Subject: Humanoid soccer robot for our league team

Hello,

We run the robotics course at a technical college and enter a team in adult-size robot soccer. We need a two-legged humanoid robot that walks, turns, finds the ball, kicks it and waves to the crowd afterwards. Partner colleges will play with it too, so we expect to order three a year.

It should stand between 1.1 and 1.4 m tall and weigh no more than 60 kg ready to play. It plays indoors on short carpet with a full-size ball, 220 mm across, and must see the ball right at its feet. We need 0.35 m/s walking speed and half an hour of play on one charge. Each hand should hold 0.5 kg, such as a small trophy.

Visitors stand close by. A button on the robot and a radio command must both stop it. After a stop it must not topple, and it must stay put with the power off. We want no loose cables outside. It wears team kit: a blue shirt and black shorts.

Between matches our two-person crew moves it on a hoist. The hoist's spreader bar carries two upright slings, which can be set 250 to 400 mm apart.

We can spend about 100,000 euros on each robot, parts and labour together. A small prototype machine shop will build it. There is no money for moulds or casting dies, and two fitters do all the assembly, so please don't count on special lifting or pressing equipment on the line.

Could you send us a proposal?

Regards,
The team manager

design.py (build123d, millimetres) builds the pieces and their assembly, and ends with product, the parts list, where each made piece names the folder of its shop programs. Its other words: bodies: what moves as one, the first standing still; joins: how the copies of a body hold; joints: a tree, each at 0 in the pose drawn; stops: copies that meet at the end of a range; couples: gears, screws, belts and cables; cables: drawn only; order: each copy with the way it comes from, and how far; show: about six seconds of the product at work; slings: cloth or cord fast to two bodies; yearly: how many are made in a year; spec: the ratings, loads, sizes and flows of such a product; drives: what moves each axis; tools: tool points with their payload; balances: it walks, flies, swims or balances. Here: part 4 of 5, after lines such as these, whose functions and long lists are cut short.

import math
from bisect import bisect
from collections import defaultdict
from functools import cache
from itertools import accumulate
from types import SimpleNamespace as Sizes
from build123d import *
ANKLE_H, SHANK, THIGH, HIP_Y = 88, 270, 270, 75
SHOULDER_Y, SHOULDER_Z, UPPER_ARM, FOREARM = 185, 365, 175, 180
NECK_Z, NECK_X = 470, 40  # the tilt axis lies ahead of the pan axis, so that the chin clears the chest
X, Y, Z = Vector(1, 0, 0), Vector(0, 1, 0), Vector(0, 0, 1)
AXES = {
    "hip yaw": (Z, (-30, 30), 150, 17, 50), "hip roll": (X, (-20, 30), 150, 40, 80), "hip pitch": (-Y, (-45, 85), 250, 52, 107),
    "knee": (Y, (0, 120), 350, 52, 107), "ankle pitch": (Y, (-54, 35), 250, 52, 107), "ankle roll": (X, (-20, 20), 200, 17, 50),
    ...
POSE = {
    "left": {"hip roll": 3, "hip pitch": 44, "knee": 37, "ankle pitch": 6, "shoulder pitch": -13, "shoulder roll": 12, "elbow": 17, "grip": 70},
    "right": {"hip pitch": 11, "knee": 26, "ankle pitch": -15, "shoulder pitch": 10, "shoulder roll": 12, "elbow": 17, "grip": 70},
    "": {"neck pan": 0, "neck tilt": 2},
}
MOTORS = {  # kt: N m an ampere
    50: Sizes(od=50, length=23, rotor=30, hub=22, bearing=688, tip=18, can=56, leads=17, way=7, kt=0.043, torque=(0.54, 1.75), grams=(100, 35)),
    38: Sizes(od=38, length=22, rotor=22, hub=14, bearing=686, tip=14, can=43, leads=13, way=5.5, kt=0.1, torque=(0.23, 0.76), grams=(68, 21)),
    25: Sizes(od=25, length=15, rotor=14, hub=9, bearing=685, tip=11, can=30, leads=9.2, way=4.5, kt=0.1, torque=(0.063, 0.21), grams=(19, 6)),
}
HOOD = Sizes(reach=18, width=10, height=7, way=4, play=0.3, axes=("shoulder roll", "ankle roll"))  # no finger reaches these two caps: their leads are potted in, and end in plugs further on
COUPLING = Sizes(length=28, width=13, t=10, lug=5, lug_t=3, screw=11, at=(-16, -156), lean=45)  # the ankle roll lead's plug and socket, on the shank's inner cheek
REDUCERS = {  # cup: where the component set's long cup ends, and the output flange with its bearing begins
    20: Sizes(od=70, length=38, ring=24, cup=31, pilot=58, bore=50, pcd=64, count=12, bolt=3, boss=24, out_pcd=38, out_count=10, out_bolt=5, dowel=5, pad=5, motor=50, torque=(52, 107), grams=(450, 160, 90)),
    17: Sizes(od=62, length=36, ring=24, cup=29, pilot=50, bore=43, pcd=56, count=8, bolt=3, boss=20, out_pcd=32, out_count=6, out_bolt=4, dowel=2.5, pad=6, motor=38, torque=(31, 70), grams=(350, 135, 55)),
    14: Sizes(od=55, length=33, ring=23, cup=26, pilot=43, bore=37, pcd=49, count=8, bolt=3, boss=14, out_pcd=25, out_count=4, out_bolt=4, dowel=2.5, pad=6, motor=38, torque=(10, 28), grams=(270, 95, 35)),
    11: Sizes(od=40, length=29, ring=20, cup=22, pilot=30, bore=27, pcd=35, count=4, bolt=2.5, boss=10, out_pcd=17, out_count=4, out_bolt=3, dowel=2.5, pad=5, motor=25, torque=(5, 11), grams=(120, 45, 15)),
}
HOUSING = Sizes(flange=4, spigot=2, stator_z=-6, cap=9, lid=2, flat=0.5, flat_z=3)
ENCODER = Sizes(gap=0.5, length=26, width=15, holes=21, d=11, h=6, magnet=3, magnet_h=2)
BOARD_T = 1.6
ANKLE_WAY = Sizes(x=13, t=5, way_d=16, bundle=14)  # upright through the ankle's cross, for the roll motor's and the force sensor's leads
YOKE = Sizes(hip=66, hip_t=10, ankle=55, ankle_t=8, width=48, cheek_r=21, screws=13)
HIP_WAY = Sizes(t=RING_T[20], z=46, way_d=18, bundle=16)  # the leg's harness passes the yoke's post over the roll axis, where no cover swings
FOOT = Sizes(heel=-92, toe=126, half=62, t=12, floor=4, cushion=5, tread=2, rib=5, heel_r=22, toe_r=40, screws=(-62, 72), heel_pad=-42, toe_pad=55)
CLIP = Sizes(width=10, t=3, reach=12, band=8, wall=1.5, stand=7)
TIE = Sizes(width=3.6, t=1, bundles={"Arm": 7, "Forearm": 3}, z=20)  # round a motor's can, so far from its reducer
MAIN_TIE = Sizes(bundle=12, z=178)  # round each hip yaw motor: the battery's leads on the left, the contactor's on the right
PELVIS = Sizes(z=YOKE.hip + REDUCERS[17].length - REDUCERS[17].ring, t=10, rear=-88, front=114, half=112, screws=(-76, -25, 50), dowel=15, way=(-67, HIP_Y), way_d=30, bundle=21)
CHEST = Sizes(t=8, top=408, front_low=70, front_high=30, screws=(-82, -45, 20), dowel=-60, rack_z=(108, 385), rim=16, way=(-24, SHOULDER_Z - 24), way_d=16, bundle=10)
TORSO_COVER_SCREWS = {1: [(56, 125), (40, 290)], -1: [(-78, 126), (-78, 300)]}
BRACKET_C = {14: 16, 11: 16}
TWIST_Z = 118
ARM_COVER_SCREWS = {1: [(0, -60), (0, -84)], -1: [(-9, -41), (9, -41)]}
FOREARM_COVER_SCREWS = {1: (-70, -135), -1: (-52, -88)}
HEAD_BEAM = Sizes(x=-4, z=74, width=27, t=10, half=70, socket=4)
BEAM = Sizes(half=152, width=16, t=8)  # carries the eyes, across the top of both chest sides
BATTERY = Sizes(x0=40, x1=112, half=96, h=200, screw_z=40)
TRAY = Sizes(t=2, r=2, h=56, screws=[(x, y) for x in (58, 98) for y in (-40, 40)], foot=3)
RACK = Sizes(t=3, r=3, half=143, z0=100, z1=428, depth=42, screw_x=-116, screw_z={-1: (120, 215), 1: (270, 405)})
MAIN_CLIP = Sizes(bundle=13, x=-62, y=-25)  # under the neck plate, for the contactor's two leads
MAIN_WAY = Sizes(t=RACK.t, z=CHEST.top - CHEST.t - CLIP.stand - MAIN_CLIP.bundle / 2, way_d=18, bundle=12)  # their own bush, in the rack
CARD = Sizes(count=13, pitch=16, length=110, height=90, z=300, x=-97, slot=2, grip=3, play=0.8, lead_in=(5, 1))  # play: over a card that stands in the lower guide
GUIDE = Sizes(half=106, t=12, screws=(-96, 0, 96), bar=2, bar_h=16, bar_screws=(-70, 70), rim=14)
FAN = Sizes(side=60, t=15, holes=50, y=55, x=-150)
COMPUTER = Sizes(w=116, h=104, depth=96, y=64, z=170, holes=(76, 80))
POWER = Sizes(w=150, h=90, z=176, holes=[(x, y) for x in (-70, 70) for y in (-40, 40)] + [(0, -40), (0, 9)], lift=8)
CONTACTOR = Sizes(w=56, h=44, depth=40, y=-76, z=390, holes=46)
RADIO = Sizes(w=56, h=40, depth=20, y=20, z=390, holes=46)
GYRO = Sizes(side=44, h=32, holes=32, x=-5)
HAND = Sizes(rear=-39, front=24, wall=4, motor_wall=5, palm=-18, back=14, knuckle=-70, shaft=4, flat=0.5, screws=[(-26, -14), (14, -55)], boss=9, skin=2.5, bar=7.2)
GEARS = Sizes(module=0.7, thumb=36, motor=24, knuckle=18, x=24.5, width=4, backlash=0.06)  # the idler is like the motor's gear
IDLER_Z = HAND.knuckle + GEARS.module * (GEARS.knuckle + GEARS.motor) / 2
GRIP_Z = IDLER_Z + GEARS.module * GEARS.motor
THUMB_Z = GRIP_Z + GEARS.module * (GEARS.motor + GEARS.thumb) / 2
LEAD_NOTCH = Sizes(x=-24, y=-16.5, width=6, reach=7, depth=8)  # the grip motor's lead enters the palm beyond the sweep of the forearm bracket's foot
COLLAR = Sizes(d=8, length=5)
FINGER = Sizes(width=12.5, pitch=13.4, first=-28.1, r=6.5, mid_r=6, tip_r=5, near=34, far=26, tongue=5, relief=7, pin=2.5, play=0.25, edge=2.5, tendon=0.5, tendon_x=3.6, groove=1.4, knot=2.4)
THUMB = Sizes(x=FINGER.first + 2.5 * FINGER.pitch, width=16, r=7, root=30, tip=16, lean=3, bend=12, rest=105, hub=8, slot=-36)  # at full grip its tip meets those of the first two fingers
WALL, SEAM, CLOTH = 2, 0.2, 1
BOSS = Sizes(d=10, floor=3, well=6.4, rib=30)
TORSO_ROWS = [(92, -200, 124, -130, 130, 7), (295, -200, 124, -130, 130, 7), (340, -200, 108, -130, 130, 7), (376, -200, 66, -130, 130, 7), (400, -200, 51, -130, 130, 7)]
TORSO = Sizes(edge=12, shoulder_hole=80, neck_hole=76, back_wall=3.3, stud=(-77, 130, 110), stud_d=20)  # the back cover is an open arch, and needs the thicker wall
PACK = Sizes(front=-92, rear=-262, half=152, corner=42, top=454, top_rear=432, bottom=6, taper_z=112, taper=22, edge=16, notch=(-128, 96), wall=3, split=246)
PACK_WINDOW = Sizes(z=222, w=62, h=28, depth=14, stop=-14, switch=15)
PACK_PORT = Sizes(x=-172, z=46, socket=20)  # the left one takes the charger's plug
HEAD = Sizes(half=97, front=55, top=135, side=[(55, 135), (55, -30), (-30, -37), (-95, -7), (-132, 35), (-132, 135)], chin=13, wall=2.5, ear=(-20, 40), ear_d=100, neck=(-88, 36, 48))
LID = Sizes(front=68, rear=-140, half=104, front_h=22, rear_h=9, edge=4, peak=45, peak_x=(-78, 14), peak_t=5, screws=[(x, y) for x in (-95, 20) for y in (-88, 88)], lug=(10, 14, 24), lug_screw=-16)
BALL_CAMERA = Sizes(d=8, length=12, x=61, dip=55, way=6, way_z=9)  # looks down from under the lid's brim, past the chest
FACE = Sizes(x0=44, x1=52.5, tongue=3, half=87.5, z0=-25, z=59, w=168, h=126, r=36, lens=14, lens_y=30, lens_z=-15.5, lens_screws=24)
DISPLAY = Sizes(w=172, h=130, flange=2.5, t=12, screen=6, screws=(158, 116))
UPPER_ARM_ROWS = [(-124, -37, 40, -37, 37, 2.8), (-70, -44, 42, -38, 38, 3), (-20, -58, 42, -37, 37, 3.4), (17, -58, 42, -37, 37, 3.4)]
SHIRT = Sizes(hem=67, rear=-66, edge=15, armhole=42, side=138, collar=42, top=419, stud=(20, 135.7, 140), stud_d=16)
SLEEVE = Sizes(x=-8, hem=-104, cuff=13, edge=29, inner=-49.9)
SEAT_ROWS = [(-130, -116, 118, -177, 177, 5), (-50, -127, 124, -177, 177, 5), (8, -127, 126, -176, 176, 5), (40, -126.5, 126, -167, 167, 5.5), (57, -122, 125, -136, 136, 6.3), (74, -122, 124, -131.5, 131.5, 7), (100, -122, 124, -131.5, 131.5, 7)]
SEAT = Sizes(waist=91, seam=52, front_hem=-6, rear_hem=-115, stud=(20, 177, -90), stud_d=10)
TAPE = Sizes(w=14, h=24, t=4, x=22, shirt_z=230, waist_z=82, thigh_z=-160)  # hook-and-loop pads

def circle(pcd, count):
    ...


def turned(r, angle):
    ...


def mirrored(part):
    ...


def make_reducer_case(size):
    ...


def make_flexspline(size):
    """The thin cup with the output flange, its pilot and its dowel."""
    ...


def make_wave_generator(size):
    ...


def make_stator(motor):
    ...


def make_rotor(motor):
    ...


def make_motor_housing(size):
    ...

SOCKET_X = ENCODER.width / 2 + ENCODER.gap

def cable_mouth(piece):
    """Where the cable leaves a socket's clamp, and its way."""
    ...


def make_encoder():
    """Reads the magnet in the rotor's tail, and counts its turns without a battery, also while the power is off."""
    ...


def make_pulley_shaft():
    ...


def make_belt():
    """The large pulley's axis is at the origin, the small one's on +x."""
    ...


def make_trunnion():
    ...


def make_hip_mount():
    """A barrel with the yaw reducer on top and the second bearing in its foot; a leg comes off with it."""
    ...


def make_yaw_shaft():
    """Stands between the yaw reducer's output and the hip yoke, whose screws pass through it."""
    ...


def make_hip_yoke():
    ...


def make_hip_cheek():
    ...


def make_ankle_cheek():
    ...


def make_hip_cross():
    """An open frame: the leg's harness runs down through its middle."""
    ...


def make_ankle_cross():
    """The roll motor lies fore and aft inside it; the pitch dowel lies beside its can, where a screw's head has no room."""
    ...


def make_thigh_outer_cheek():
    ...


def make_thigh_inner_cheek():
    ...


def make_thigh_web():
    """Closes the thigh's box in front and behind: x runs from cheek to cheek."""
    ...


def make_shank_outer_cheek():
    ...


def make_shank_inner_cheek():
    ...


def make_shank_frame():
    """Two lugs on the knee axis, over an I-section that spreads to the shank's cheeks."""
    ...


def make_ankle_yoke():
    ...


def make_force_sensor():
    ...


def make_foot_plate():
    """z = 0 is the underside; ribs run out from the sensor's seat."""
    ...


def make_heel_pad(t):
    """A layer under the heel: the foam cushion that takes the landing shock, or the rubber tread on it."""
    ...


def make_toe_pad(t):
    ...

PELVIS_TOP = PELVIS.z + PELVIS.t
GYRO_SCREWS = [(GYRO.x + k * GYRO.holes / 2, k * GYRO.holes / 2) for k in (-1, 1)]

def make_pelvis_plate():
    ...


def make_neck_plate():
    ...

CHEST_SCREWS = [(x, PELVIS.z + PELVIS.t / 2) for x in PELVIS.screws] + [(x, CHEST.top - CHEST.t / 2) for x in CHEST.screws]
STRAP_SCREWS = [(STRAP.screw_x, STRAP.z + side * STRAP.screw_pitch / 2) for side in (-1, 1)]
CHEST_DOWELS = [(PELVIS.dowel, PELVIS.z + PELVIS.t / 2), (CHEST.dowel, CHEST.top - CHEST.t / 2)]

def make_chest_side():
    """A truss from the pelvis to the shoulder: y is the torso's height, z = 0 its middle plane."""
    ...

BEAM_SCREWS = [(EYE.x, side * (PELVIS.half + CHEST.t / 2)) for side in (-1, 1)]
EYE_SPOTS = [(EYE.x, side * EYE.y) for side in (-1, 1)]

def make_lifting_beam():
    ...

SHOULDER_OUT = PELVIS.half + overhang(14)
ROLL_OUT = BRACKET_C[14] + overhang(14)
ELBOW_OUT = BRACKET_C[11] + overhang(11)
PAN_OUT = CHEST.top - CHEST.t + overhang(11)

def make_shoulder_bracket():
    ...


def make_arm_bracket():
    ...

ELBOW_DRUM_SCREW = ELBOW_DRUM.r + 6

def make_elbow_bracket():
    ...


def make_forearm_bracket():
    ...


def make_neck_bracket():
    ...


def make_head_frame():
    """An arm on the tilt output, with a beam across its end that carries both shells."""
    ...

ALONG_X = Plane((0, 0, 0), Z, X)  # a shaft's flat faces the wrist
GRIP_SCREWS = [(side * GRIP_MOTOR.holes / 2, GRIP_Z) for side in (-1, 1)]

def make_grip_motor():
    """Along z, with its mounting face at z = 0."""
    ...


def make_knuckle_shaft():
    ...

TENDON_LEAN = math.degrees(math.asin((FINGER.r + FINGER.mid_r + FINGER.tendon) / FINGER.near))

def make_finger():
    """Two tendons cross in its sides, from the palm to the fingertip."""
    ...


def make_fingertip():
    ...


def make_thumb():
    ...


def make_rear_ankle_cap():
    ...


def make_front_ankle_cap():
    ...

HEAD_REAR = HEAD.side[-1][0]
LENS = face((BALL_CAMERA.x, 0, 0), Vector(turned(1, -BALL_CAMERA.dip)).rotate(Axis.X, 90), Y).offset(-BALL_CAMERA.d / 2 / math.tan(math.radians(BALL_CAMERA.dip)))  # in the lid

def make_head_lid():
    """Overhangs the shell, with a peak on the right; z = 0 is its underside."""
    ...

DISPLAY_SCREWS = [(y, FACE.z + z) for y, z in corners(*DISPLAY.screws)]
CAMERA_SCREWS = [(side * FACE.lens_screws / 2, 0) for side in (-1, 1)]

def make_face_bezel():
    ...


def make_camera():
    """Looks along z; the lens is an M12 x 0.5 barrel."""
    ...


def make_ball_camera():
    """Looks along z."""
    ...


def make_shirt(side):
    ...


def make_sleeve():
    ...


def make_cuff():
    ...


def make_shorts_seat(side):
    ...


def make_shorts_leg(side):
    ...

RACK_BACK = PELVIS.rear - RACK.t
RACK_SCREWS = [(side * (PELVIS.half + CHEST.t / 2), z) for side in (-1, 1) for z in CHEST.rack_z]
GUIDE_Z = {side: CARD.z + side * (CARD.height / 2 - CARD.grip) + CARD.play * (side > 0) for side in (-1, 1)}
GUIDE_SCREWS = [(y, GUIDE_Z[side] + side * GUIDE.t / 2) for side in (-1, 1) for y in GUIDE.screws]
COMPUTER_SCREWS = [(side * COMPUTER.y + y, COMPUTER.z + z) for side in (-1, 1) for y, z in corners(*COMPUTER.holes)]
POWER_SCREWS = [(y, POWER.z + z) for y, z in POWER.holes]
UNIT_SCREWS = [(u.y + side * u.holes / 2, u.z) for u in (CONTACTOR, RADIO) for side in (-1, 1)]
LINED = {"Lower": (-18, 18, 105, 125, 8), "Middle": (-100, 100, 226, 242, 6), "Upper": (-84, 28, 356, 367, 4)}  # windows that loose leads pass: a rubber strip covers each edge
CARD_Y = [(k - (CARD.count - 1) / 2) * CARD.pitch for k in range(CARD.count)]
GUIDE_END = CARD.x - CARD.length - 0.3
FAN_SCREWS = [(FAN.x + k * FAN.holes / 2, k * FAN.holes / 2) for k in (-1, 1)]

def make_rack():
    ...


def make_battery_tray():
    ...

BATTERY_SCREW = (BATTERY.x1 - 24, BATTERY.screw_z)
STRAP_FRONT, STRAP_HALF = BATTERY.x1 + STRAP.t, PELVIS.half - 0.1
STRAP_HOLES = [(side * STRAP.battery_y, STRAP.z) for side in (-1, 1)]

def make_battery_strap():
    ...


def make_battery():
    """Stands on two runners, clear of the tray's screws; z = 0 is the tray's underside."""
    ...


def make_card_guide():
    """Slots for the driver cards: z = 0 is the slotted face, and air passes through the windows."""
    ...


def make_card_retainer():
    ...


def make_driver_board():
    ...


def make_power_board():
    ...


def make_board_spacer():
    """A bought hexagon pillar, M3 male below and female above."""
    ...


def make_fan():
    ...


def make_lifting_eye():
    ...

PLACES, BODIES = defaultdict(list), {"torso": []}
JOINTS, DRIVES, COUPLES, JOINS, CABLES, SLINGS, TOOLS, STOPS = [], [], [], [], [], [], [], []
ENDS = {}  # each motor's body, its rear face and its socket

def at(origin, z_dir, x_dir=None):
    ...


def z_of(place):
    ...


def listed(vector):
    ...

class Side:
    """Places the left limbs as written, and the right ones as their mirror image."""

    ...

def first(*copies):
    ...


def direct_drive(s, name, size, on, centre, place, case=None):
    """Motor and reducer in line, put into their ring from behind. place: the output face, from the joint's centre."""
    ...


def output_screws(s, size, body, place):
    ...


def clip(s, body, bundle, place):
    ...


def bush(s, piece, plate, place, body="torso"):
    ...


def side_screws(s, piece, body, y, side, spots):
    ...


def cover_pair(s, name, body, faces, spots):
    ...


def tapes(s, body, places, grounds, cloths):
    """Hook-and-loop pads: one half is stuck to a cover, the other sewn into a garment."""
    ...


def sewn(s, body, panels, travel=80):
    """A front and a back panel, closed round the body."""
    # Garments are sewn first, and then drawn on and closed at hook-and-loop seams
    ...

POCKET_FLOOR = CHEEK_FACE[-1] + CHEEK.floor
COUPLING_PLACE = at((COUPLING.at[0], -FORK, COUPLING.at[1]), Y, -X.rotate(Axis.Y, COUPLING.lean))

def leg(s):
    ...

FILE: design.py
def hand(s):
    """One motor turns the thumb toward the fingers and, through an idler, the fingers toward the thumb."""
    body, h, f, bent, along = "wrist", HAND, FINGER, POSE[s.name]["grip"], ALONG_X.location
    s.axis("grip", body, (0, 0, h.knuckle))
    gears = {"grip": s.put("Knuckle gear", "grip", Pos(GEARS.x, 0, 0) * along)}
    for name, piece, teeth, z, rest, drive, drive_teeth in (("grip idler", "Grip gear", GEARS.motor, IDLER_Z, 180 / GEARS.motor, "grip", GEARS.knuckle),
                                                            ("grip rotor", "Grip gear", GEARS.motor, GRIP_Z, 0, "grip idler", GEARS.motor),
                                                            ("thumb", "Thumb gear", GEARS.thumb, THUMB_Z, THUMB.rest, "grip rotor", GEARS.motor)):
        s.hinge(name, body, (0, 0, z), -X, rest + (-1) ** len(gears) * bent * GEARS.knuckle / teeth)
        gears[name] = s.put(piece, name, Pos(GEARS.x, 0, 0) * along)
        COUPLES.append({"follows": s.of(name), "drive": s.of(drive), "ratio": -drive_teeth / teeth, "between": [gears[name], gears[drive]]})
    case = s.put("Grip motor", body, Pos(h.front - h.motor_wall, 0, GRIP_Z) * along)
    output = s.put("Grip motor shaft", "grip rotor", Pos(h.front - h.motor_wall, 0, 0) * along)
    shafts = {name: s.put("Knuckle shaft", name, along) for name in ("grip", "grip idler", "thumb")}
    thumb, hub = s.put("Thumb", "thumb", Pos(THUMB.x, 0, 0), "x"), s.put("Thumb hub", "thumb", Pos(THUMB.x - THUMB.width / 2, 0, 0) * along)
    collar = s.put("Idler collar", "grip idler", Pos(h.front - h.motor_wall - f.play - COLLAR.length, 0, 0) * along)
    s.drive("grip", [case, output])
    JOINS.extend([[gears[name], shaft, "glue"] for name, shaft in (shafts | {"grip rotor": output}).items()] + [[hub, shafts["thumb"], "glue"], [thumb, hub, "glue"], [collar, shafts["grip idler"], "glue"]])
    steps = [s.fit(s.handed("palm"), body, Location(), -Z), output_screws(s, 11, body, at((0, 0, 0), -Z)), s.step([case, output], body, -X, 90),
             s.screws("Screw M2x6", body, at((h.front - 2, 0, 0), X), GRIP_SCREWS)]
    for k in range(4):
        x, tip = f.first + k * f.pitch, f"fingertip {k + 1}"
        s.hinge(tip, "grip", (x, 0, -f.near), -X, bent)
        near, far = s.put("Finger", "grip", Pos(x, 0, 0), "x"), s.put("Fingertip", tip, even="x")
        pin = s.put("Pin 2.5x12", tip, at((-6, 0, 0), X))
        JOINS.extend([[pin, far, "glue"], [near, shafts["grip"], "glue"]])
        COUPLES.append({"follows": s.of(tip), "drive": s.of("grip"), "ratio": 1, "cable": True})
        steps += s.group(tip, [first(near), s.step(far, tip, -Z), s.step(pin, tip, X)], body, -Z)
    steps += [s.step(shafts["grip"], body, X, 80), *s.group("thumb", [first(thumb), s.step(hub, body, X)], "thumb", -Z), s.step(shafts["thumb"], body, X, 80),
              {"put": [collar], "path": [listed(Vector(s.way(body, way)) * travel) for way, travel in ((-X, 12), (Y, 30))]}, s.step(shafts["grip idler"], body, X, 80), *[s.step(gear, body, X) for gear in gears.values()],
              s.fit(s.handed("hand cover"), body, Location(), Y, 50), side_screws(s, "Tapping screw", body, h.back + BOSS.floor, 1, h.screws)]
    TOOLS.append({"on": f"{s.handed('palm')}-1", "at": s.point(body, (0, -30, h.knuckle + 10)), "payload_kg": 0.5})
    return steps


def link(s, piece, size, body, place):
    """Bolts an angle bracket to a reducer's output."""
    return [s.fit(piece, body, place, z_of(place)), output_screws(s, size, body, place)]


ARM_OUT = at((ROLL_OUT, 0, 0), X, -Z)


def shoulder(s):
    """A side of the chest, with both drives of its shoulder."""
    body, pitch_out = "shoulder pitch", at((0, SHOULDER_OUT - SHOULDER_Y, 0), Y)
    plate = s.put("Chest side", "torso", at((0, PELVIS.half + CHEST.t / 2, 0), -Y), "z")
    steps = [first(plate), bush(s, "Arm cable bush", plate, at((CHEST.way[0], PELVIS.half + CHEST.t, CHEST.way[1]), Y)), *direct_drive(s, body, 14, "torso", (0, SHOULDER_Y, SHOULDER_Z), pitch_out)]
    steps += link(s, "Shoulder bracket", 14, body, pitch_out) + direct_drive(s, "shoulder roll", 14, body, (0, 0, 0), ARM_OUT)
    return s.group("shoulder", steps, "torso", Y, 90)


TIE_WAY = Vector(turned(1, 215))  # from a motor to the bundle that is tied to it


def tie_height(output_z):
    return output_z + REDUCERS[11].length + TIE.z


def latest(piece):
    return f"{piece}-{len(PLACES[piece])}"


def tie(s, name, body, place, housing):
    copy = s.put(f"{name} cable tie", body, place)
    JOINS.append([copy, housing, "tie"])
    return {"put": [copy], "in_place": "tied"}


def arm_tie(s, name, body, output_z):
    """Round the motor that has just been fitted."""
    return tie(s, name, body, at((0, 0, tie_height(output_z)), Z, TIE_WAY), latest("Motor housing 11"))


def arm(s):
    upper, elbow, forearm, roll_out = "shoulder roll", "arm twist", "elbow", ARM_OUT
    twist_out, elbow_out, wrist_out = at((0, 0, -TWIST_Z), -Z, Y), at((0, ELBOW_OUT, 0), Y, -Z), at((0, 0, 0), -Z)
    lower = [first(s.put("Arm bracket", upper, roll_out)), *direct_drive(s, elbow, 11, upper, (0, 0, 0), twist_out), arm_tie(s, "Arm", upper, -TWIST_Z), *link(s, "Elbow bracket", 11, elbow, twist_out)]
    lower += direct_drive(s, forearm, 11, elbow, (0, 0, -UPPER_ARM), elbow_out)
    lower += [s.fit(s.handed("elbow cover"), elbow, Pos(0, 0, -UPPER_ARM), -Y, 70), s.screws("Button screw M3x8", elbow, at((0, BRACKET_C[11] - BOSS.floor, ELBOW_DRUM_SCREW - UPPER_ARM), -Y), [(0, 0)])]
    wrist = [first(s.put("Forearm bracket", forearm, elbow_out)), *direct_drive(s, "wrist", 11, forearm, (0, 0, -FOREARM), wrist_out), arm_tie(s, "Forearm", forearm, -FOREARM), *hand(s)]
    lower += [*s.group("forearm", wrist, forearm, Y, 30), output_screws(s, 11, forearm, elbow_out)]
    lower += cover_pair(s, "forearm", forearm, {1: ELBOW_OUT + REDUCERS[11].pad, -1: ELBOW_OUT}, {side: [(0, z) for z in zs] for side, zs in FOREARM_COVER_SCREWS.items()})
    steps, covers = [*s.group("arm", lower, upper, X), output_screws(s, 14, upper, roll_out)], []
    for side, piece in ((1, "Upper arm front cover"), (-1, "Upper arm rear cover")):
        plane = at((ROLL_OUT + REDUCERS[14].pad * (side > 0) + side * BOSS.floor, 0, 0), X * side)
        covers.append(s.put(piece, upper))
        steps += [s.step(covers[-1], upper, X * side, 90), s.screws("Button screw M3x8", upper, plane, [(y, side * z) for y, z in ARM_COVER_SCREWS[side]])]
    return steps + sleeve(s, covers)


def sleeve(s, covers):
    """Sewn to the shirt and fast to the upper arm: it folds between them."""
    body, hangs_from, (_, rear, front, *_) = "shoulder roll", "shoulder pitch", UPPER_ARM_ROWS[-1]
    halves, cuffs = ([s.put(s.handed(piece, way < 0), body, Pos(SLEEVE.x, 0, 0) * Rot(0, 0, 90 - 90 * way), frame=hangs_from) for way in (1, -1)] for piece in ("sleeve panel", "cuff"))
    steps = [tapes(s, body, [at((x, 0, 0), X * way, Z)], [cover], [half]) for x, way, cover, half in zip((front, rear), (1, -1), covers, halves)]
    for half, cuff, shirt in zip(halves, cuffs, ("Shirt front-1", "Shirt back-1")):
        JOINS.extend([[half, cuff, "sew"], [half, shirt, "sew"]])
        SLINGS.append([half, "torso", s.of(body)])
    return steps + sewn(s, hangs_from, halves) + sewn(s, hangs_from, cuffs)


def dowels(plate, spot):
    pins = [(s, s.put("Pin 4x16", "torso", at((spot[0], PELVIS.half - 8, spot[1]), Y))) for s in (LEFT, RIGHT)]
    JOINS.extend([pin, plate, "press"] for _, pin in pins)
    return [s.step(pin, "torso", Y) for s, pin in pins]


def neck(s):
    pan_out, tilt_out = at((0, 0, PAN_OUT - NECK_Z), Z, Y), at((0, ELBOW_OUT, 0), Y, Vector(HEAD_BEAM.x, 0, HEAD_BEAM.z).normalized())
    plate = s.put("Neck plate", "torso", Pos(0, 0, CHEST.top - CHEST.t))
    steps = [first(plate), *dowels(plate, CHEST_DOWELS[1]), *clip(s, "torso", MAIN_CLIP.bundle, at((MAIN_CLIP.x, MAIN_CLIP.y, CHEST.top - CHEST.t), -Z, Y))]
    steps += direct_drive(s, "neck pan", 11, "torso", (0, 0, NECK_Z), pan_out) + link(s, "Neck bracket", 11, "neck pan", pan_out)
    steps += direct_drive(s, "neck tilt", 11, "neck pan", (NECK_X, 0, 0), tilt_out, at((0, ELBOW_OUT, 0), Y)) + link(s, "Head frame", 11, "neck tilt", tilt_out)
    return s.group("neck", steps, "torso", -Y, 20)


def head(s):
    body, f = "neck tilt", FACE
    behind = at((f.x0 - DISPLAY.flange, 0, 0), -X)
    fixed = lambda spots: s.screws("Tapping screw", body, behind, [(y, -z) for y, z in spots])
    front = [first(s.put("Face bezel", body)), s.fit("Face display", body, Location(), -X), fixed(DISPLAY_SCREWS)]
    for y in (-f.lens_y, f.lens_y):
        front += [s.fit("Camera", body, at((f.x0, y, f.lens_z), X), -X), fixed([(y + dy, f.lens_z) for dy, _ in CAMERA_SCREWS])]
    shell = lambda name, side: [s.fit(name, body, Location(), Y * side, 110), side_screws(s, "Button screw M3x8", body, side * (HEAD_BEAM.half + BOSS.floor), side, [(HEAD_BEAM.x, HEAD_BEAM.z)])]
    lid, camera = s.put("Head lid", body, Pos(0, 0, HEAD.top)), s.put("Ball camera", body, Pos(0, 0, HEAD.top) * LENS.location)
    JOINS.append([camera, lid, "glue"])
    return [*shell("Left head shell", 1), *s.group("face", front, body, -Y, 120), *shell("Right head shell", -1), *s.group("lid", [first(lid), s.step(camera, body, LENS.z_dir, 25)], body, Z),
            s.screws("Tapping screw", body, Pos(0, 0, HEAD.top + BOSS.floor), LID.screws), s.screws("Tapping screw", body, at((HEAD_REAR, 0, HEAD.top + LID.lug_screw), -X), [(0, 0)])]


def electrics(s):
    """The rack, with all that it carries."""
    body, front, back = "torso", at((PELVIS.rear, 0, 0), X), at((RACK_BACK, 0, 0), -X, -Y)
    behind = lambda spots: [(-y, z) for y, z in spots]
    rack, strips = s.put("Rack", body), [s.put(f"{name} edge strip", body, front) for name in LINED]
    JOINS.extend([strip, rack, "glue"] for strip in strips)
    steps = [first(rack), s.step(strips, body, X, 15), bush(s, "Rack cable bush", rack, back * Pos(-MAIN_CLIP.y, MAIN_WAY.z))]
    for side, piece in ((1, "Gait computer"), (-1, "Vision computer")):
        steps.append(s.fit(piece, body, back * Pos(-side * COMPUTER.y, COMPUTER.z), -X))
    steps.append(s.screws("Screw M4x10", body, front, COMPUTER_SCREWS))
    steps += [s.screws("Board spacer", body, front, POWER_SCREWS), s.fit("Power board", body, front * Pos(0, POWER.z, POWER.lift), X), s.screws("Button screw M3x6", body, front * Pos(0, 0, POWER.lift + BOARD_T), POWER_SCREWS)]
    steps += [s.fit(piece, body, back * Pos(-u.y, u.z), -X) for piece, u in (("Contactor", CONTACTOR), ("Radio", RADIO))]
    steps.append(s.screws("Button screw M3x6", body, back * Pos(0, 0, 3), behind(UNIT_SCREWS)))
    under = at((0, 0, GUIDE_Z[-1] - GUIDE.t), -Z)
    guide = [first(s.put("Card guide", body, Pos(0, 0, GUIDE_Z[-1]))), s.step([s.put("Fan", body, under * Pos(FAN.x, side * FAN.y)) for side in (-1, 1)], body, -Z),
             s.screws("Tapping screw", body, under * Pos(0, 0, 3), [(x, side * FAN.y - y) for x, y in FAN_SCREWS for side in (-1, 1)])]
    steps += [*s.group("card guide", guide, body, -X, 130), s.fit("Card guide", body, at((0, 0, GUIDE_Z[1]), -Z), -X, 130), s.screws("Tapping screw", body, front, GUIDE_SCREWS)]
    steps.append(s.step([s.put("Driver board", body, at((CARD.x - CARD.length / 2, y + BOARD_T / 2, CARD.z), -Y)) for y in CARD_Y], body, -X, 120))
    end = at((GUIDE_END, 0, GUIDE_Z[-1] - GUIDE.t / 2), -X, -Y)
    steps += [s.fit("Card retainer", body, end, -X), s.screws("Tapping screw", body, end * Pos(0, 0, GUIDE.bar), [(y, 0) for y in GUIDE.bar_screws])]
    return [*s.group("rack", steps, body, -X), s.screws("Screw M4x12", body, back, behind(RACK_SCREWS))]


def backpack(s):
    body, w = "torso", PACK_WINDOW
    lower = [first(s.put("Backpack lower shell", body))]
    for piece, y in (("Stop button", w.stop), ("Main switch", w.switch)):
        panel_face = at((PACK.rear + w.depth, y, w.z), -X)
        lower += [s.fit(piece, body, panel_face, -X), s.fit("Switch nut", body, panel_face * Pos(0, 0, -WALL - 4), X)]
    port = at((PACK_PORT.x, PACK.half, PACK_PORT.z), Y)
    lower += [s.fit("Charge socket", body, port, Y), s.fit("Switch nut", body, port * Pos(0, 0, -PACK.wall - 4), -Y)]
    steps = [*s.group("backpack", lower, body, -X, 180), s.fit("Backpack upper shell", body, Location(), -X, 180)]
    return steps + [side_screws(s, "Button screw M3x8", body, side * (RACK.half + 5), side, [(RACK.screw_x, z) for z in RACK.screw_z[-1] + RACK.screw_z[1]]) for side in (-1, 1)]


def battery(s):
    """Slides into its tray from the front; the strap follows it."""
    body, sides = "torso", (LEFT, RIGHT)
    return [s.fit("Battery", body, Pos(0, 0, PELVIS_TOP), X, 90), *[side_screws(side, "Button screw M4x8", body, BATTERY.half + TRAY.t + 0.2, 1, [(BATTERY_SCREW[0], PELVIS_TOP + BATTERY_SCREW[1])]) for side in sides],
            s.fit("Battery strap", body, Location(), X, 100), *[side_screws(side, "Button screw M4x12", body, PELVIS.half + CHEST.t, 1, STRAP_SCREWS) for side in sides],
            s.screws("Button screw M4x8", body, at((STRAP_FRONT, 0, 0), X), STRAP_HOLES)]


def trunk_cover(s, piece, side):
    return [s.fit(piece, "torso", Location(), X * side, 140), *[side_screws(s, "Button screw M3x8", "torso", way * (PELVIS.half + CHEST.t + BOSS.floor), way, TORSO_COVER_SCREWS[side]) for way in (-1, 1)]]


def clothes(s):
    """The steps for the front (1) and for the back (-1)."""
    seat, shirt = ([s.put(f"{garment} {half}", "torso") for half in ("front", "back")] for garment in ("Shorts seat", "Shirt"))
    steps = {}
    for way, cover, cloth, *panels in zip((1, -1), ("Chest cover-1", "Back cover-1"), shirt, sewn(s, "torso", seat, 200), sewn(s, "torso", shirt, 200)):
        pads = [(at((way * TAPE.x, TORSO_ROWS[0][4], TAPE.shirt_z), Y, Z), cover), (at((way * TAPE.x, SEAT_ROWS[-1][4], TAPE.waist_z), Y), seat[1])]
        steps[way] = [panels[0], *[tapes(side, "torso", [place], [ground], [cloth]) for side in (LEFT, RIGHT) for place, ground in pads], panels[1]]
    for side in (LEFT, RIGHT):
        for piece, place, cloth in (("Shirt stud", SHIRT.stud, shirt[0]), ("Shorts stud", SEAT.stud, seat[1]), ("Waist stud", TORSO.stud, "Back cover-1")):
            stud = side.put(piece, "torso", at(place, Y))
            JOINS.append([stud, cloth, "glue"])
            steps[1].append(side.step(stud, "torso", Y, 10))
    return steps


LEFT, RIGHT, MIDDLE = Side("left", 1), Side("right", -1), Side("", 1)
pelvis, tray_place, garments = MIDDLE.put("Pelvis plate", "torso", Pos(0, 0, PELVIS.z)), Pos(0, 0, PELVIS_TOP), clothes(MIDDLE)
ORDER = [first(pelvis), *dowels(pelvis, CHEST_DOWELS[0]), MIDDLE.fit("Gyro unit", "torso", Pos(GYRO.x, 0, PELVIS_TOP), Z),
         MIDDLE.screws("Screw M4x16", "torso", at((0, 0, PELVIS.z), -Z), [(x, -y) for x, y in GYRO_SCREWS]), *leg(LEFT), *leg(RIGHT),
         MIDDLE.fit("Battery tray", "torso", tray_place, Z, 70), MIDDLE.screws("Button screw M4x8", "torso", tray_place * Pos(0, 0, TRAY.t), TRAY.screws)]
ORDER += [*shoulder(LEFT), *neck(MIDDLE), *shoulder(RIGHT), *[side_screws(s, "Button screw M4x16", "torso", PELVIS.half + CHEST.t, 1, CHEST_SCREWS) for s in (LEFT, RIGHT)],
          *trunk_cover(MIDDLE, "Back cover", -1), *garments[-1], *electrics(MIDDLE)]
# All harnesses are now plugged into the rack through the open, empty chest; those of the arms, the head and the backpack hang ready for their plugs
ORDER += [*battery(MIDDLE), *trunk_cover(MIDDLE, "Chest cover", 1), *garments[1], *arm(LEFT), *arm(RIGHT), MIDDLE.fit("Lifting beam", "torso", Pos(0, 0, CHEST.top), Z, 12),
          *[MIDDLE.screws(piece, "torso", Pos(0, 0, CHEST.top + BEAM.t), spots) for piece, spots in (("Screw M5x16", BEAM_SCREWS), ("Lifting eye", EYE_SPOTS))], *backpack(MIDDLE), *head(MIDDLE)]


# ================================================================ wiring
# Each run is cut with 50 mm to spare for every joint that it crosses. A bush, a clip, a tie or its plug's clamp holds it on each side, and the slack bows between them
# A motor's cable holds three phases and a screened quad for its encoder: 1.5 mm2 a phase in the thick one, 0.5 in the medium and 0.25 in the thin. The bundles are laced
BEND = 3.2  # radius of every bend, in cable diameters
LEAD = Sizes(thick=6, medium=3.8, thin=3, signal=2.5, bus=2.2, wire=1.5, winding=1.2, leg_feed=5.5, feed=4, main=6)
SOCKET = Sizes(y=5, z=(27, -13), feed_z=-29, bus_z=(14, 28))  # on a driver card's front edge; the bus on its rear edge
LEG_CARDS = 4  # from this one outward
PLUGS = {"battery": (14, -33), "contactor": (-14, -33), "thermistor": (26, -33), "charger": (-27, -33), "coil": (-13, -2), "radio": (19, -2),
         "gait computer": (70, 26), "left fan": (70, 12), "main switch": (70, 1), "vision computer": (-70, 26), "right fan": (-70, 12), "stop button": (-70, 1), "bus": (-70, -15)}  # on the power board
MAIN_POLES = 7.2  # XT60 plug
FEED_PLUGS = [((k - CARD.count // 2) * 10, 38) for k in range(CARD.count)]
BOARD_FACE = PELVIS.rear + POWER.lift + BOARD_T
COMPUTER_TOP, COMPUTER_BOTTOM = (COMPUTER.z + side * COMPUTER.h / 2 for side in (1, -1))
BATTERY_TOP = PELVIS_TOP + TRAY.t + TRAY.foot + BATTERY.h
WINDOW_Z = 234  # where leads pass through the rack, between the computers and the cards


def run(body, *corners):
    return [(body, Vector(c)) for c in corners]


def spot(s, body, p):
    return s.of(body), Vector(s.point(body, p))


def spots_of(s, route):
    return [spot(s, *corner) for corner in route]


def cable(d, corners, finish="black rubber"):
    """From corner to corner, each rounded to the bend radius."""
    ways = [(b - a).normalized() for (_, a), (_, b) in zip(corners, corners[1:])]
    through = [(*corners[0], ways[0])]
    for (body, p), u, v in zip(corners[1:], ways, ways[1:]):
        cut = BEND * d * math.tan(math.radians(u.get_angle(v)) / 2)
        through += [(body, p - u * cut, u), (body, p + v * cut, v)] if cut > d / 4 else [(body, p, (u + v).normalized())]
    through.append((*corners[-1], ways[-1]))
    CABLES.append({"d": d, "finish": finish, "through": [[body, [round(v, 2) for v in p], [round(v, 3) for v in way]] for body, p, way in through]})


def strand(s, trunk, place):
    """A cable of a bundle: it keeps its place beside the trunk's start round every corner."""
    shift, corners = spot(s, trunk[0][0], trunk[0][1] + place)[1] - spot(s, *trunk[0])[1], []
    trunk = spots_of(s, trunk)
    ways = [(b - a).normalized() for (_, a), (_, b) in zip(trunk, trunk[1:])]
    for (body, p), u, v in zip(trunk, [ways[0], *ways], [*ways, ways[-1]]):
        mitre = (u + v).normalized()
        corners.append((body, p + shift - u * shift.dot(mitre) / u.dot(mitre)))
        shift -= mitre * 2 * shift.dot(mitre)
    return corners


def card_y(s, card):
    """Of its sockets; cards count from the middle outward."""
    return s.sign * card * CARD.pitch - SOCKET.y


def from_card(s, card, socket, reach):
    """Leaves a card's socket forward."""
    return spots_of(MIDDLE, run("torso", *[(x, card_y(s, card), CARD.z + SOCKET.z[socket]) for x in (CARD.x, reach)]))


def into_motor(s, name, d):
    """The last corners of a motor's cable, up to its plug or hood; and the encoder's two leads to there, each with a pole of the supply and a data wire."""
    body, back, outlet = ENDS[s.of(name)]
    on_cap = lambda *points: [spot(s, body, (back * Pos(p)).position) for p in points]
    for y, finish in ((-1, "red rubber"), (1, "black rubber")):
        cable(LEAD.wire, on_cap((ENCODER.d / 2, y, HOOD.height / 2), (SOCKET_X, y, HOOD.height / 2)), finish)
    from_hood = {"ankle roll": (Vector(MOTORS[38].leads, 0, HOOD.height), Z), "shoulder roll": (Vector(HOOD.reach, 0, HOOD.height / 2), X)}
    mouth, way = from_hood.get(name) or cable_mouth(outlet)
    end = Vector(MOTORS[38].leads, 0, HOOD.height / 2) if name in from_hood else mouth
    for x, y in circle(1.5, 3) * (name in from_hood):  # the stator's three wires are spliced to the lead inside the hood
        cable(LEAD.winding, on_cap(end + (x, y, 0), (end.X + x, y, -HOUSING.cap - HOUSING.lid)))
    return on_cap(mouth + way * (BEND * d + (12 if name == "hip pitch" else 1)), end)


def clip_y(bundle):
    return POCKET_FLOOR + CLIP.stand + bundle / 2


# A bundle: its trunk, and each cable's place across the trunk's start
HIP_BUNDLE = (run("torso", (-43, 72, 245), (-43, 72, 215), (-41, HIP_Y, 132), (*PELVIS.way, 104), (*PELVIS.way, 72))
              + run("hip yaw", (-69, 0, HIP_WAY.z - 1), (-39, 0, HIP_WAY.z - 1)) + run("hip roll", (4, 0, 30), (2, -2, -34)),
              {"hip pitch": (3.6, 0), "ankle pitch": (-1.8, 3.1), "knee": (-1.8, -3.1), "hip roll": (-7.2, 0), "ankle roll": (2.9, 5), "sensor": (2.5, -4.3)})
THIGH_BUNDLE = (run("hip pitch", (0, clip_y(13), -84), (0, clip_y(13), -116)), {"knee": (3.1, 0), "ankle pitch": (-3.1, 0), "ankle roll": (0, 4.1), "sensor": (0, -3.2)})
KNEE_BUNDLE = (run("hip pitch", (0, clip_y(11), -160), (0, clip_y(11), -194), (3, -10, -236)) + run("knee", (2, -10, -4), (-31.5, -12, -40), (-32, -13, -60), (-36.5, -34, -86), (-36.5, -34, -116)),
               {"ankle pitch": (-2, 0), "ankle roll": (3, 0.8), "sensor": (1.6, -2.7)})
SHANK_BUNDLE = (run("knee", (0, clip_y(7), -186), (0, clip_y(7), -208)), {"ankle roll": (0, -1.3), "sensor": (0, 2)})
SHOULDER_BUNDLE = (run("torso", (-24, 76, 341), (-24, 139.5, 341), (-37, 139.5, 372)) + run("shoulder pitch", (-16, -45.5, 34), (6, -45.5, 35))
                   + run("shoulder roll", (6, 21, 30), (6, 34, 7), (6, 30, -21), (0, 26, -38)),
                   {name: (x, 0, z) for name, (x, z) in zip(("grip", "shoulder roll", "arm twist", "elbow", "wrist"), circle(5.4, 5))})
TIED = {link: TIE_WAY * (MOTORS[25].can + bundle) / 2 for link, bundle in TIE.bundles.items()}
ELBOW_BUNDLE = (run("shoulder roll", *[TIED["Arm"] + Z * (tie_height(-TWIST_Z) + dz) for dz in (8, -5)], (-24, -12, -92)) + run("arm twist", (-24, -14, -124), (-23, -29, -152))
                + run("elbow", (-23, -29, -10), (-15, -26, -48), (-20, -20, -84)), dict(zip(("elbow", "wrist", "grip"), circle(3.6, 3))))
NECK_BUNDLE = (run("torso", (-96, -8, WINDOW_Z), (-38, -8, WINDOW_Z), (-38, -8, 372), (-32, 0, 424)) + run("neck pan", (-26, 0, -22), (4, 0, -2)),
               {"left": (0, 1.3, 1.3), "face": (0, 1.3, -1.3), "ball": (0, -1.3, 1.3), "right": (0, -1.3, -1.3), "neck tilt": (0, 0, -4)})


def along(s, bundle, name, start=0, end=None):
    trunk, places = bundle
    return strand(s, trunk, Vector(places[name]))[start:end]


def leg_wiring(s):
    via = lambda body, *corners: spots_of(s, run(body, *corners))
    to_knee = lambda name: along(s, HIP_BUNDLE, name) + along(s, THIGH_BUNDLE, name)
    to_shank = lambda name: to_knee(name) + along(s, KNEE_BUNDLE, name)
    coupled = lambda *points: via("knee", *[(COUPLING_PLACE * Pos(x, 0, z)).position for x, z in points])
    end, middle = COUPLING.length / 2, COUPLING.t / 2
    cable(LEAD.medium, from_card(s, 4, 0, -38) + to_shank("ankle roll") + coupled((end + 10, middle), (end, middle)))
    cable(LEAD.medium, coupled((-end, middle), (-end - 8, middle)) + along(s, SHANK_BUNDLE, "ankle roll") + via("ankle pitch", (18, 1, 42)) + into_motor(s, "ankle roll", LEAD.medium))
    for name, card, socket, d, way in (
            ("knee", 4, 1, LEAD.thick, to_knee("knee")),
            ("ankle pitch", 5, 0, LEAD.thick, to_shank("ankle pitch") + via("knee", (-33, -25, -144))),
            ("hip roll", 5, 1, LEAD.thick, along(s, HIP_BUNDLE, "hip roll", 0, 4) + via("torso", (PELVIS.way[0] - 7, HIP_Y, 60.5))),
            ("hip pitch", 6, 0, LEAD.thick, along(s, HIP_BUNDLE, "hip pitch")),
            ("hip yaw", 6, 1, LEAD.medium, via("torso", (-30, 78, 262), (-33, 42, 232)))):
        cable(d, from_card(s, card, socket, -30 if name == "hip yaw" else (-38, -50)[socket]) + way + into_motor(s, name, d))
    at_computer = spots_of(MIDDLE, run("torso", (x := -125 + 15 * s.sign, 12, COMPUTER_BOTTOM), (x, 12, 108.5)))
    cable(LEAD.signal, at_computer + via("torso", (-78, 11, 112), (-64, 26, 112), (-63, 62, 112)) + to_shank("sensor")[3:]
          + coupled((end + 2, COUPLING.t + 2.5), (-end - 2, COUPLING.t + 2.5)) + along(s, SHANK_BUNDLE, "sensor") + via("ankle pitch", (ANKLE_WAY.x, -3.5, 42), (ANKLE_WAY.x, -3.5, -38)) + via("ankle roll", (8, -28, -40), (8, -28, -YOKE.ankle)), "grey rubber")


def arm_wiring(s):
    via, d = lambda body, *corners: spots_of(s, run(body, *corners)), LEAD.thin
    to_elbow = lambda name: along(s, SHOULDER_BUNDLE, name) + via("shoulder roll", (Vector(-25, 14, -52) + ELBOW_BUNDLE[1][name])) + along(s, ELBOW_BUNDLE, name)
    to_hand = via("elbow", *[TIED["Forearm"] + Z * (tie_height(-FOREARM) + dz) for dz in (12, -5)], (-19, -14, -148))
    to_hand += via("wrist", (LEAD_NOTCH.x, LEAD_NOTCH.y, 18), (LEAD_NOTCH.x, LEAD_NOTCH.y, 1), (-27, -6, GRIP_Z + 9))
    for name, card, socket, way in (
            ("grip", 1, 0, to_elbow("grip") + to_hand), ("wrist", 1, 1, to_elbow("wrist")[:-1] + via("elbow", (-32, 11, -94))), ("elbow", 2, 0, to_elbow("elbow")[:-4]),
            ("arm twist", 2, 1, along(s, SHOULDER_BUNDLE, "arm twist", 0, -2) + via("shoulder roll", (1, 33, -24))), ("shoulder roll", 3, 0, along(s, SHOULDER_BUNDLE, "shoulder roll", 0, 5) + via("shoulder pitch", (2, -22, 26), (-16, -8, 28)))):
        x, _, z = Vector(SHOULDER_BUNDLE[1][name]) + SHOULDER_BUNDLE[0][0][1]
        join = spots_of(MIDDLE, run("torso", (x, card_y(s, card) + s.sign * 14, z)))
        cable(d, from_card(s, card, socket, x) + join + way + (into_motor(s, name, d) if name != "grip" else []))
    cable(d, from_card(s, 3, 1, -46) + via("torso", (-46, 47, SHOULDER_Z)) + into_motor(s, "shoulder pitch", d)[1:])


def tendons(s):
    """Two to a finger, crossed: the fingertip bends as far as the knuckle."""
    f, gap = FINGER, FINGER.tendon / 2

    def wrap(body, x, z, r, angle):
        """On a drum of radius r, at the back of the hand if r is positive."""
        across, up = turned(abs(r) + gap, angle)
        return body, (x, math.copysign(across, r), z + up), (0, up * math.copysign(1, r), -across)

    for k in range(4):
        tip, bar = f"fingertip {k + 1}", HAND.knuckle + HAND.bar
        for way, dx in ((1, f.tendon_x), (-1, -f.tendon_x)):
            x = f.first + k * f.pitch + dx
            palm = [("wrist", (x, f.r + gap, bar), -Z), wrap("wrist", x, HAND.knuckle, f.r, 0), wrap("wrist", x, HAND.knuckle, f.r, -45)] if way > 0 else [("wrist", (x, -1.5, bar), (0, -4, -3))]
            end = [wrap(tip, dx, 0, -way * f.mid_r, angle) for angle in ((-82,) if way > 0 else (45, 0, -45, -82))]
            route = [*palm, wrap("grip", x, 0, way * f.r, -TENDON_LEAN), wrap("grip", x, -f.near, -way * f.mid_r, TENDON_LEAN), *end]
            CABLES.append({"d": f.tendon, "finish": "steel", "through": [[s.of(body), s.point(body, p), s.way(body, heading)] for body, p, heading in route]})


def in_torso(d, *corners, finish="black rubber"):
    cable(d, spots_of(MIDDLE, run("torso", *corners)), finish)


def head_wiring(s):
    via, d = lambda body, *corners: spots_of(s, run(body, *corners)), LEAD.thin
    cable(d, from_card(s, 0, 0, -58) + via("torso", (-42, 0, 345)) + into_motor(s, "neck pan", d))
    cable(d, from_card(s, 0, 1, -32) + along(s, NECK_BUNDLE, "neck tilt", 2) + via("neck pan", (7, -18, 0)) + into_motor(s, "neck tilt", d))
    camera = lambda y: [(-25, y / 3, 16), (-22, y * 2.1, 18), (15, y * 2.1, FACE.lens_z + 12), (15, y, FACE.lens_z), (FACE.x0 - 20, y, FACE.lens_z)]
    brim = HEAD.top + BALL_CAMERA.way_z
    for k, (name, end) in enumerate((("right", camera(-FACE.lens_y)), ("ball", [(-26, -3, 30), (-24, 0, 110), (20, 0, brim - 4), (36, 0, brim), (BALL_CAMERA.x - 11, 0, brim)]),
                                     ("face", [(-14, 0, 30), (10, 0, 44), (FACE.x0 - DISPLAY.t, 0, 44)]), ("left", camera(FACE.lens_y)))):
        x, (_, y, z) = -103 - 4 * k, Vector(NECK_BUNDLE[1][name]) + NECK_BUNDLE[0][0][1]
        cable(LEAD.signal, via("torso", (x, -28, COMPUTER_TOP), (x, -28, z), (x, y, z)) + along(s, NECK_BUNDLE, name, 1) + via("neck tilt", *end), "grey rubber")


def from_plug(place, reach):
    """Leaves a plug of the power board forward."""
    return [(x, place[0], POWER.z + place[1]) for x in (BOARD_FACE, reach)]


def round_board(name, lane):
    """From a plug at the power board's edge up a lane beside it, to the rack's window."""
    (y, z), x = PLUGS[name], BOARD_FACE + 11
    return [*from_plug((y, z), x), (x, math.copysign(lane, y), POWER.z + z + 12), (x, math.copysign(lane, y), WINDOW_Z)]

def supply_wiring():
    d, wall, poles = LEAD.main, RACK_BACK - 12, RACK_BACK - CONTACTOR.depth
    pole = lambda name, side, reach: from_plug((PLUGS[name][0], PLUGS[name][1] + side * MAIN_POLES / 2), reach)
    onto_battery = lambda x, y, z, end: [(x, y, z), (end, y, z), (end, y, BATTERY_TOP)]
    tied = HIP_Y - (MOTORS[38].can + MAIN_TIE.bundle) / 2
    up_the_can = lambda name, side, y: [*pole(name, side, -side * d / 2), (-side * d / 2, y, MAIN_TIE.z - 11)]
    for side, finish in ((1, "red rubber"), (-1, "black rubber")):
        x, y, contact = -side * d / 2, MAIN_CLIP.y - side * d / 2, CONTACTOR.y + side * 9
        in_torso(d, *up_the_can("battery", side, tied), *onto_battery(x, tied, 320 + side * 4, 68 + side * 4), finish=finish)
        in_torso(d, *up_the_can("contactor", side, -tied), (x, -tied, 280), (x - 9, y, 335), (x - 9, y, MAIN_WAY.z),
                 *[(poles - 24 + side * 4, across, MAIN_WAY.z) for across in (y, contact)], (poles, contact, MAIN_WAY.z), finish="red rubber")
    in_torso(LEAD.signal, *from_plug(PLUGS["thermistor"], -26), (-26, PLUGS["thermistor"][0], 200), (0, tied - 6, 240), *onto_battery(0, tied - 6, 312, 58), finish="grey rubber")
    in_torso(LEAD.feed, *from_plug(PLUGS["charger"], -62), (-62, -3, 120), (-112, 0, 120), (-150, 0, 106), (PACK_PORT.x, 70, PACK_PORT.z), (PACK_PORT.x, PACK.half - PACK_PORT.socket, PACK_PORT.z))
    for name, unit, over in (("coil", CONTACTOR, [(-48, PLUGS["coil"][0], 350), (-72, CONTACTOR.y, 352), (-82, CONTACTOR.y, 359.5)]), ("radio", RADIO, [(-48, PLUGS["radio"][0], 359.5)])):
        in_torso(LEAD.signal, *from_plug(PLUGS[name], -48), *over, (wall, unit.y, 359.5), (wall, unit.y, unit.z - unit.h / 2))
    for k, (y, plug) in enumerate(zip(CARD_Y, FEED_PLUGS)):
        d = LEAD.leg_feed if abs(k - CARD.count // 2) >= LEG_CARDS else LEAD.feed
        in_torso(d, *from_plug(plug, BOARD_FACE + 20), *[(x, y - SOCKET.y, CARD.z + SOCKET.feed_z) for x in (BOARD_FACE + 20, CARD.x)])
    for side, computer, fan, button, y in ((1, "gait computer", "left fan", "main switch", PACK_WINDOW.switch), (-1, "vision computer", "right fan", "stop button", PACK_WINDOW.stop)):
        in_torso(LEAD.thin, *round_board(computer, 78), (-110, side * 78, WINDOW_Z), (-110, side * 78, COMPUTER_TOP))
        for dx, finish in ((-0.8, "red rubber"), (0.8, "black rubber")):
            in_torso(LEAD.wire, *[Vector(p) + Vector(dx * bool(k), 0, -dx) for k, p in enumerate(round_board(fan, 83))], (FAN.x + FAN.side / 2, side * 83, WINDOW_Z - dx), finish=finish)
        in_torso(LEAD.thin, *round_board(button, 89), (-200, side * 89, WINDOW_Z), (-200, y, PACK_WINDOW.z), (PACK.rear + PACK_WINDOW.depth + 30, y, PACK_WINDOW.z))


def data_wiring():
    """The bus runs from the gait computer to the leftmost card, loops on from card to card, and ends on the power board. Ethernet joins the gait computer to the vision computer and the radio."""
    rear, grey = CARD.x - CARD.length, dict(finish="grey rubber")
    socket = lambda y, k: [(x, y - 3, CARD.z + SOCKET.bus_z[k % 2]) for x in (rear, rear - 10)]
    for k, (a, b) in enumerate(zip(CARD_Y, CARD_Y[1:])):
        in_torso(LEAD.bus, *socket(a, k), *socket(b, k)[::-1], **grey)
    in_torso(LEAD.bus, *socket(CARD_Y[-1], CARD.count - 1), (rear - 10, 100, WINDOW_Z), (-170, 100, WINDOW_Z), (-170, 100, COMPUTER_TOP), **grey)
    in_torso(LEAD.bus, *round_board("bus", 95), (rear - 16, -95, WINDOW_Z), (rear - 16, *socket(CARD_Y[0], 1)[0][1:]), socket(CARD_Y[0], 1)[0], **grey)
    in_torso(LEAD.medium, *[(FAN.x, y, z) for y, z in ((15, COMPUTER_TOP), (15, WINDOW_Z + 2), (-15, WINDOW_Z + 2), (-15, COMPUTER_TOP))], **grey)
    in_torso(LEAD.medium, *[(RACK_BACK - 13, y, z) for y, z in ((RADIO.y + RADIO.holes / 2 - 5, RADIO.z), (112, RADIO.z), (112, COMPUTER_TOP))], **grey)
    in_torso(LEAD.signal, (GYRO.x - GYRO.side / 2, 0, 108), (-100, 0, 109), (-124, 22, 106), (-124, 22, COMPUTER_BOTTOM), **grey)


for side in (LEFT, RIGHT):
    leg_wiring(side)
    arm_wiring(side)
    tendons(side)
head_wiring(MIDDLE)
supply_wiring()
data_wiring()


def gait(seconds, **limbs):
    """Angles from the upright pose, for "left", "right" and "middle"."""
    sides = {"left": LEFT, "right": RIGHT, "middle": MIDDLE}
    return {"move": {sides[side].of(name): angle - POSE[sides[side].name].get(name, 0) for side, angles in limbs.items() for name, angle in angles.items()}, "seconds": seconds}


def leg_at(yaw, roll, hip, knee, ankle, tilt=0):
    return dict(zip(AXES, (yaw, roll, hip, knee, ankle, tilt)))


def arm_at(pitch, roll, twist, elbow, wrist, grip):
    return dict(zip(list(AXES)[6:], (pitch, roll, twist, elbow, wrist, grip)))


SHOW = [
    gait(1.2, left=leg_at(3, 2, 8, 58, -25, -2) | arm_at(30, 18, -10, 55, 20, 70), right=arm_at(-25, 18, 0, 25, 0, 70), middle={"neck pan": 2, "neck tilt": 38}),
    gait(0.6, left=leg_at(4, 3, 55, 14, 18) | arm_at(-30, 20, 0, 25, 0, 70), right=arm_at(40, 18, -15, 65, 20, 70), middle={"neck pan": 0, "neck tilt": 22}),
    gait(1.0, left=leg_at(0, 1, 22, 22, 0, -1) | arm_at(-15, 14, 0, 25, 0, 60), right=leg_at(0, 0, 4, 24, -20) | arm_at(15, 14, 0, 35, 0, 60)),
    gait(1.0, left=leg_at(0, 0, 12, 28, -16) | arm_at(25, 14, 0, 45, 0, 40), right=leg_at(3, 2, 42, 58, -16, -4) | arm_at(-15, 14, 0, 25, 0, 40), middle={"neck pan": -25, "neck tilt": 0}),
    gait(1.4, left=arm_at(125, 24, -30, 60, -60, 5), right=leg_at(0, 0, 11, 26, -15) | arm_at(125, 24, -30, 60, -60, 5), middle={"neck pan": 30, "neck tilt": -5}),
    gait(1.4, left=leg_at(0, 3, 44, 37, 6) | arm_at(-13, 12, 0, 17, 0, 70), right=arm_at(10, 12, 0, 17, 0, 70), middle=POSE[""]),
]


def placed(piece, part):
    return [place * part for place in PLACES[piece]]


if __name__ == "__main__":
    assembly = Compound(children=[
        *placed("Left sleeve panel", make_sleeve()),  # Left sleeve panel
        *placed("Right sleeve panel", mirrored(make_sleeve())),  # Right sleeve panel
        *placed("Left cuff", make_cuff()),  # Left cuff
        *placed("Right cuff", mirrored(make_cuff())),  # Right cuff
        *placed("Shirt front", make_shirt(1)),  # Shirt front
        *placed("Shirt back", make_shirt(-1)),  # Shirt back
        *placed("Shorts seat front", make_shorts_seat(1)),  # Shorts seat front
        *placed("Shorts seat back", make_shorts_seat(-1)),  # Shorts seat back
        *placed("Shorts leg front", make_shorts_leg(1)),  # Shorts leg front
        *placed("Shorts leg back", make_shorts_leg(-1)),  # Shorts leg back
        *placed("Pelvis plate", make_pelvis_plate()),  # Pelvis plate
        *placed("Chest side", make_chest_side()),  # Chest side
        *placed("Neck plate", make_neck_plate()),  # Neck plate
        *placed("Hip mount", make_hip_mount()),  # Hip mount
        *placed("Yaw shaft", make_yaw_shaft()),  # Yaw shaft
        *placed("Hip yoke", make_hip_yoke()),  # Hip yoke
        *placed("Hip cheek", make_hip_cheek()),  # Hip cheek
        *placed("Hip cross", make_hip_cross()),  # Hip cross
        *placed("Thigh outer cheek", make_thigh_outer_cheek()),  # Thigh outer cheek
        *placed("Thigh inner cheek", make_thigh_inner_cheek()),  # Thigh inner cheek
        *placed("Thigh web", make_thigh_web()),  # Thigh web
        *placed("Shank frame", make_shank_frame()),  # Shank frame
        *placed("Shank outer cheek", make_shank_outer_cheek()),  # Shank outer cheek
        *placed("Shank inner cheek", make_shank_inner_cheek()),  # Shank inner cheek
        *placed("Ankle cross", make_ankle_cross()),  # Ankle cross
        *placed("Ankle yoke", make_ankle_yoke()),  # Ankle yoke
        *placed("Ankle cheek", make_ankle_cheek()),  # Ankle cheek
        *placed("Foot plate", make_foot_plate()),  # Foot plate
        *placed("Heel cushion", make_heel_pad(FOOT.cushion)),  # Heel cushion
        *placed("Toe cushion", make_toe_pad(FOOT.cushion)),  # Toe cushion
        *placed("Heel pad", make_heel_pad(FOOT.tread)),  # Heel pad
        *placed("Toe pad", make_toe_pad(FOOT.tread)),  # Toe pad
        *placed("Force sensor", make_force_sensor()),  # Force sensor
        *placed("Trunnion", make_trunnion()),  # Trunnion
        *placed("Shoulder bracket", make_shoulder_bracket()),  # Shoulder bracket
        *placed("Arm bracket", make_arm_bracket()),  # Arm bracket
        *placed("Elbow bracket", make_elbow_bracket()),  # Elbow bracket
        *placed("Forearm bracket", make_forearm_bracket()),  # Forearm bracket
        *placed("Neck bracket", make_neck_bracket()),  # Neck bracket
        *placed("Head frame", make_head_frame()),  # Head frame
        *placed("Pulley shaft", make_pulley_shaft()),  # Pulley shaft
        *placed("Belt", make_belt()),  # Belt
        *placed("Encoder", make_encoder()),  # Encoder
        *placed("Grip motor", make_grip_motor()),  # Grip motor
        *placed("Knuckle shaft", make_knuckle_shaft()),  # Knuckle shaft
        *placed("Finger", make_finger()),  # Finger
        *placed("Fingertip", make_fingertip()),  # Fingertip
        *placed("Thumb", make_thumb()),  # Thumb
        *placed("Rear ankle cap", make_rear_ankle_cap()),  # Rear ankle cap
        *placed("Front ankle cap", make_front_ankle_cap()),  # Front ankle cap
        *placed("Head lid", make_head_lid()),  # Head lid
        *placed("Face bezel", make_face_bezel()),  # Face bezel
        *placed("Camera", make_camera()),  # Camera
        *placed("Ball camera", make_ball_camera()),  # Ball camera
        *placed("Rack", make_rack()),  # Rack
        *placed("Battery tray", make_battery_tray()),  # Battery tray
        *placed("Battery strap", make_battery_strap()),  # Battery strap
        *placed("Battery", make_battery()),  # Battery
        *placed("Card guide", make_card_guide()),  # Card guide
        *placed("Card retainer", make_card_retainer()),  # Card retainer
        *placed("Driver board", make_driver_board()),  # Driver board
        *placed("Power board", make_power_board()),  # Power board
        *placed("Board spacer", make_board_spacer()),  # Board spacer
        *placed("Fan", make_fan()),  # Fan
        *placed("Lifting beam", make_lifting_beam()),  # Lifting beam
        *placed("Lifting eye", make_lifting_eye()),  # Lifting eye
        *placed("Reducer case 20", make_reducer_case(20)),  # Reducer case 20
        *placed("Flexspline 20", make_flexspline(20)),  # Flexspline 20
        *placed("Wave generator 20", make_wave_generator(20)),  # Wave generator 20
        *placed("Motor housing 20", make_motor_housing(20)),  # Motor housing 20
        *placed("Reducer case 17", make_reducer_case(17)),  # Reducer case 17
        *placed("Flexspline 17", make_flexspline(17)),  # Flexspline 17
        *placed("Wave generator 17", make_wave_generator(17)),  # Wave generator 17
        *placed("Motor housing 17", make_motor_housing(17)),  # Motor housing 17
        *placed("Reducer case 14", make_reducer_case(14)),  # Reducer case 14
        *placed("Flexspline 14", make_flexspline(14)),  # Flexspline 14
        *placed("Wave generator 14", make_wave_generator(14)),  # Wave generator 14
        *placed("Motor housing 14", make_motor_housing(14)),  # Motor housing 14
        *placed("Reducer case 11", make_reducer_case(11)),  # Reducer case 11
        *placed("Flexspline 11", make_flexspline(11)),  # Flexspline 11
        *placed("Wave generator 11", make_wave_generator(11)),  # Wave generator 11
        *placed("Motor housing 11", make_motor_housing(11)),  # Motor housing 11
        *placed("Stator 50", make_stator(50)),  # Stator 50
        *placed("Rotor 50", make_rotor(50)),  # Rotor 50
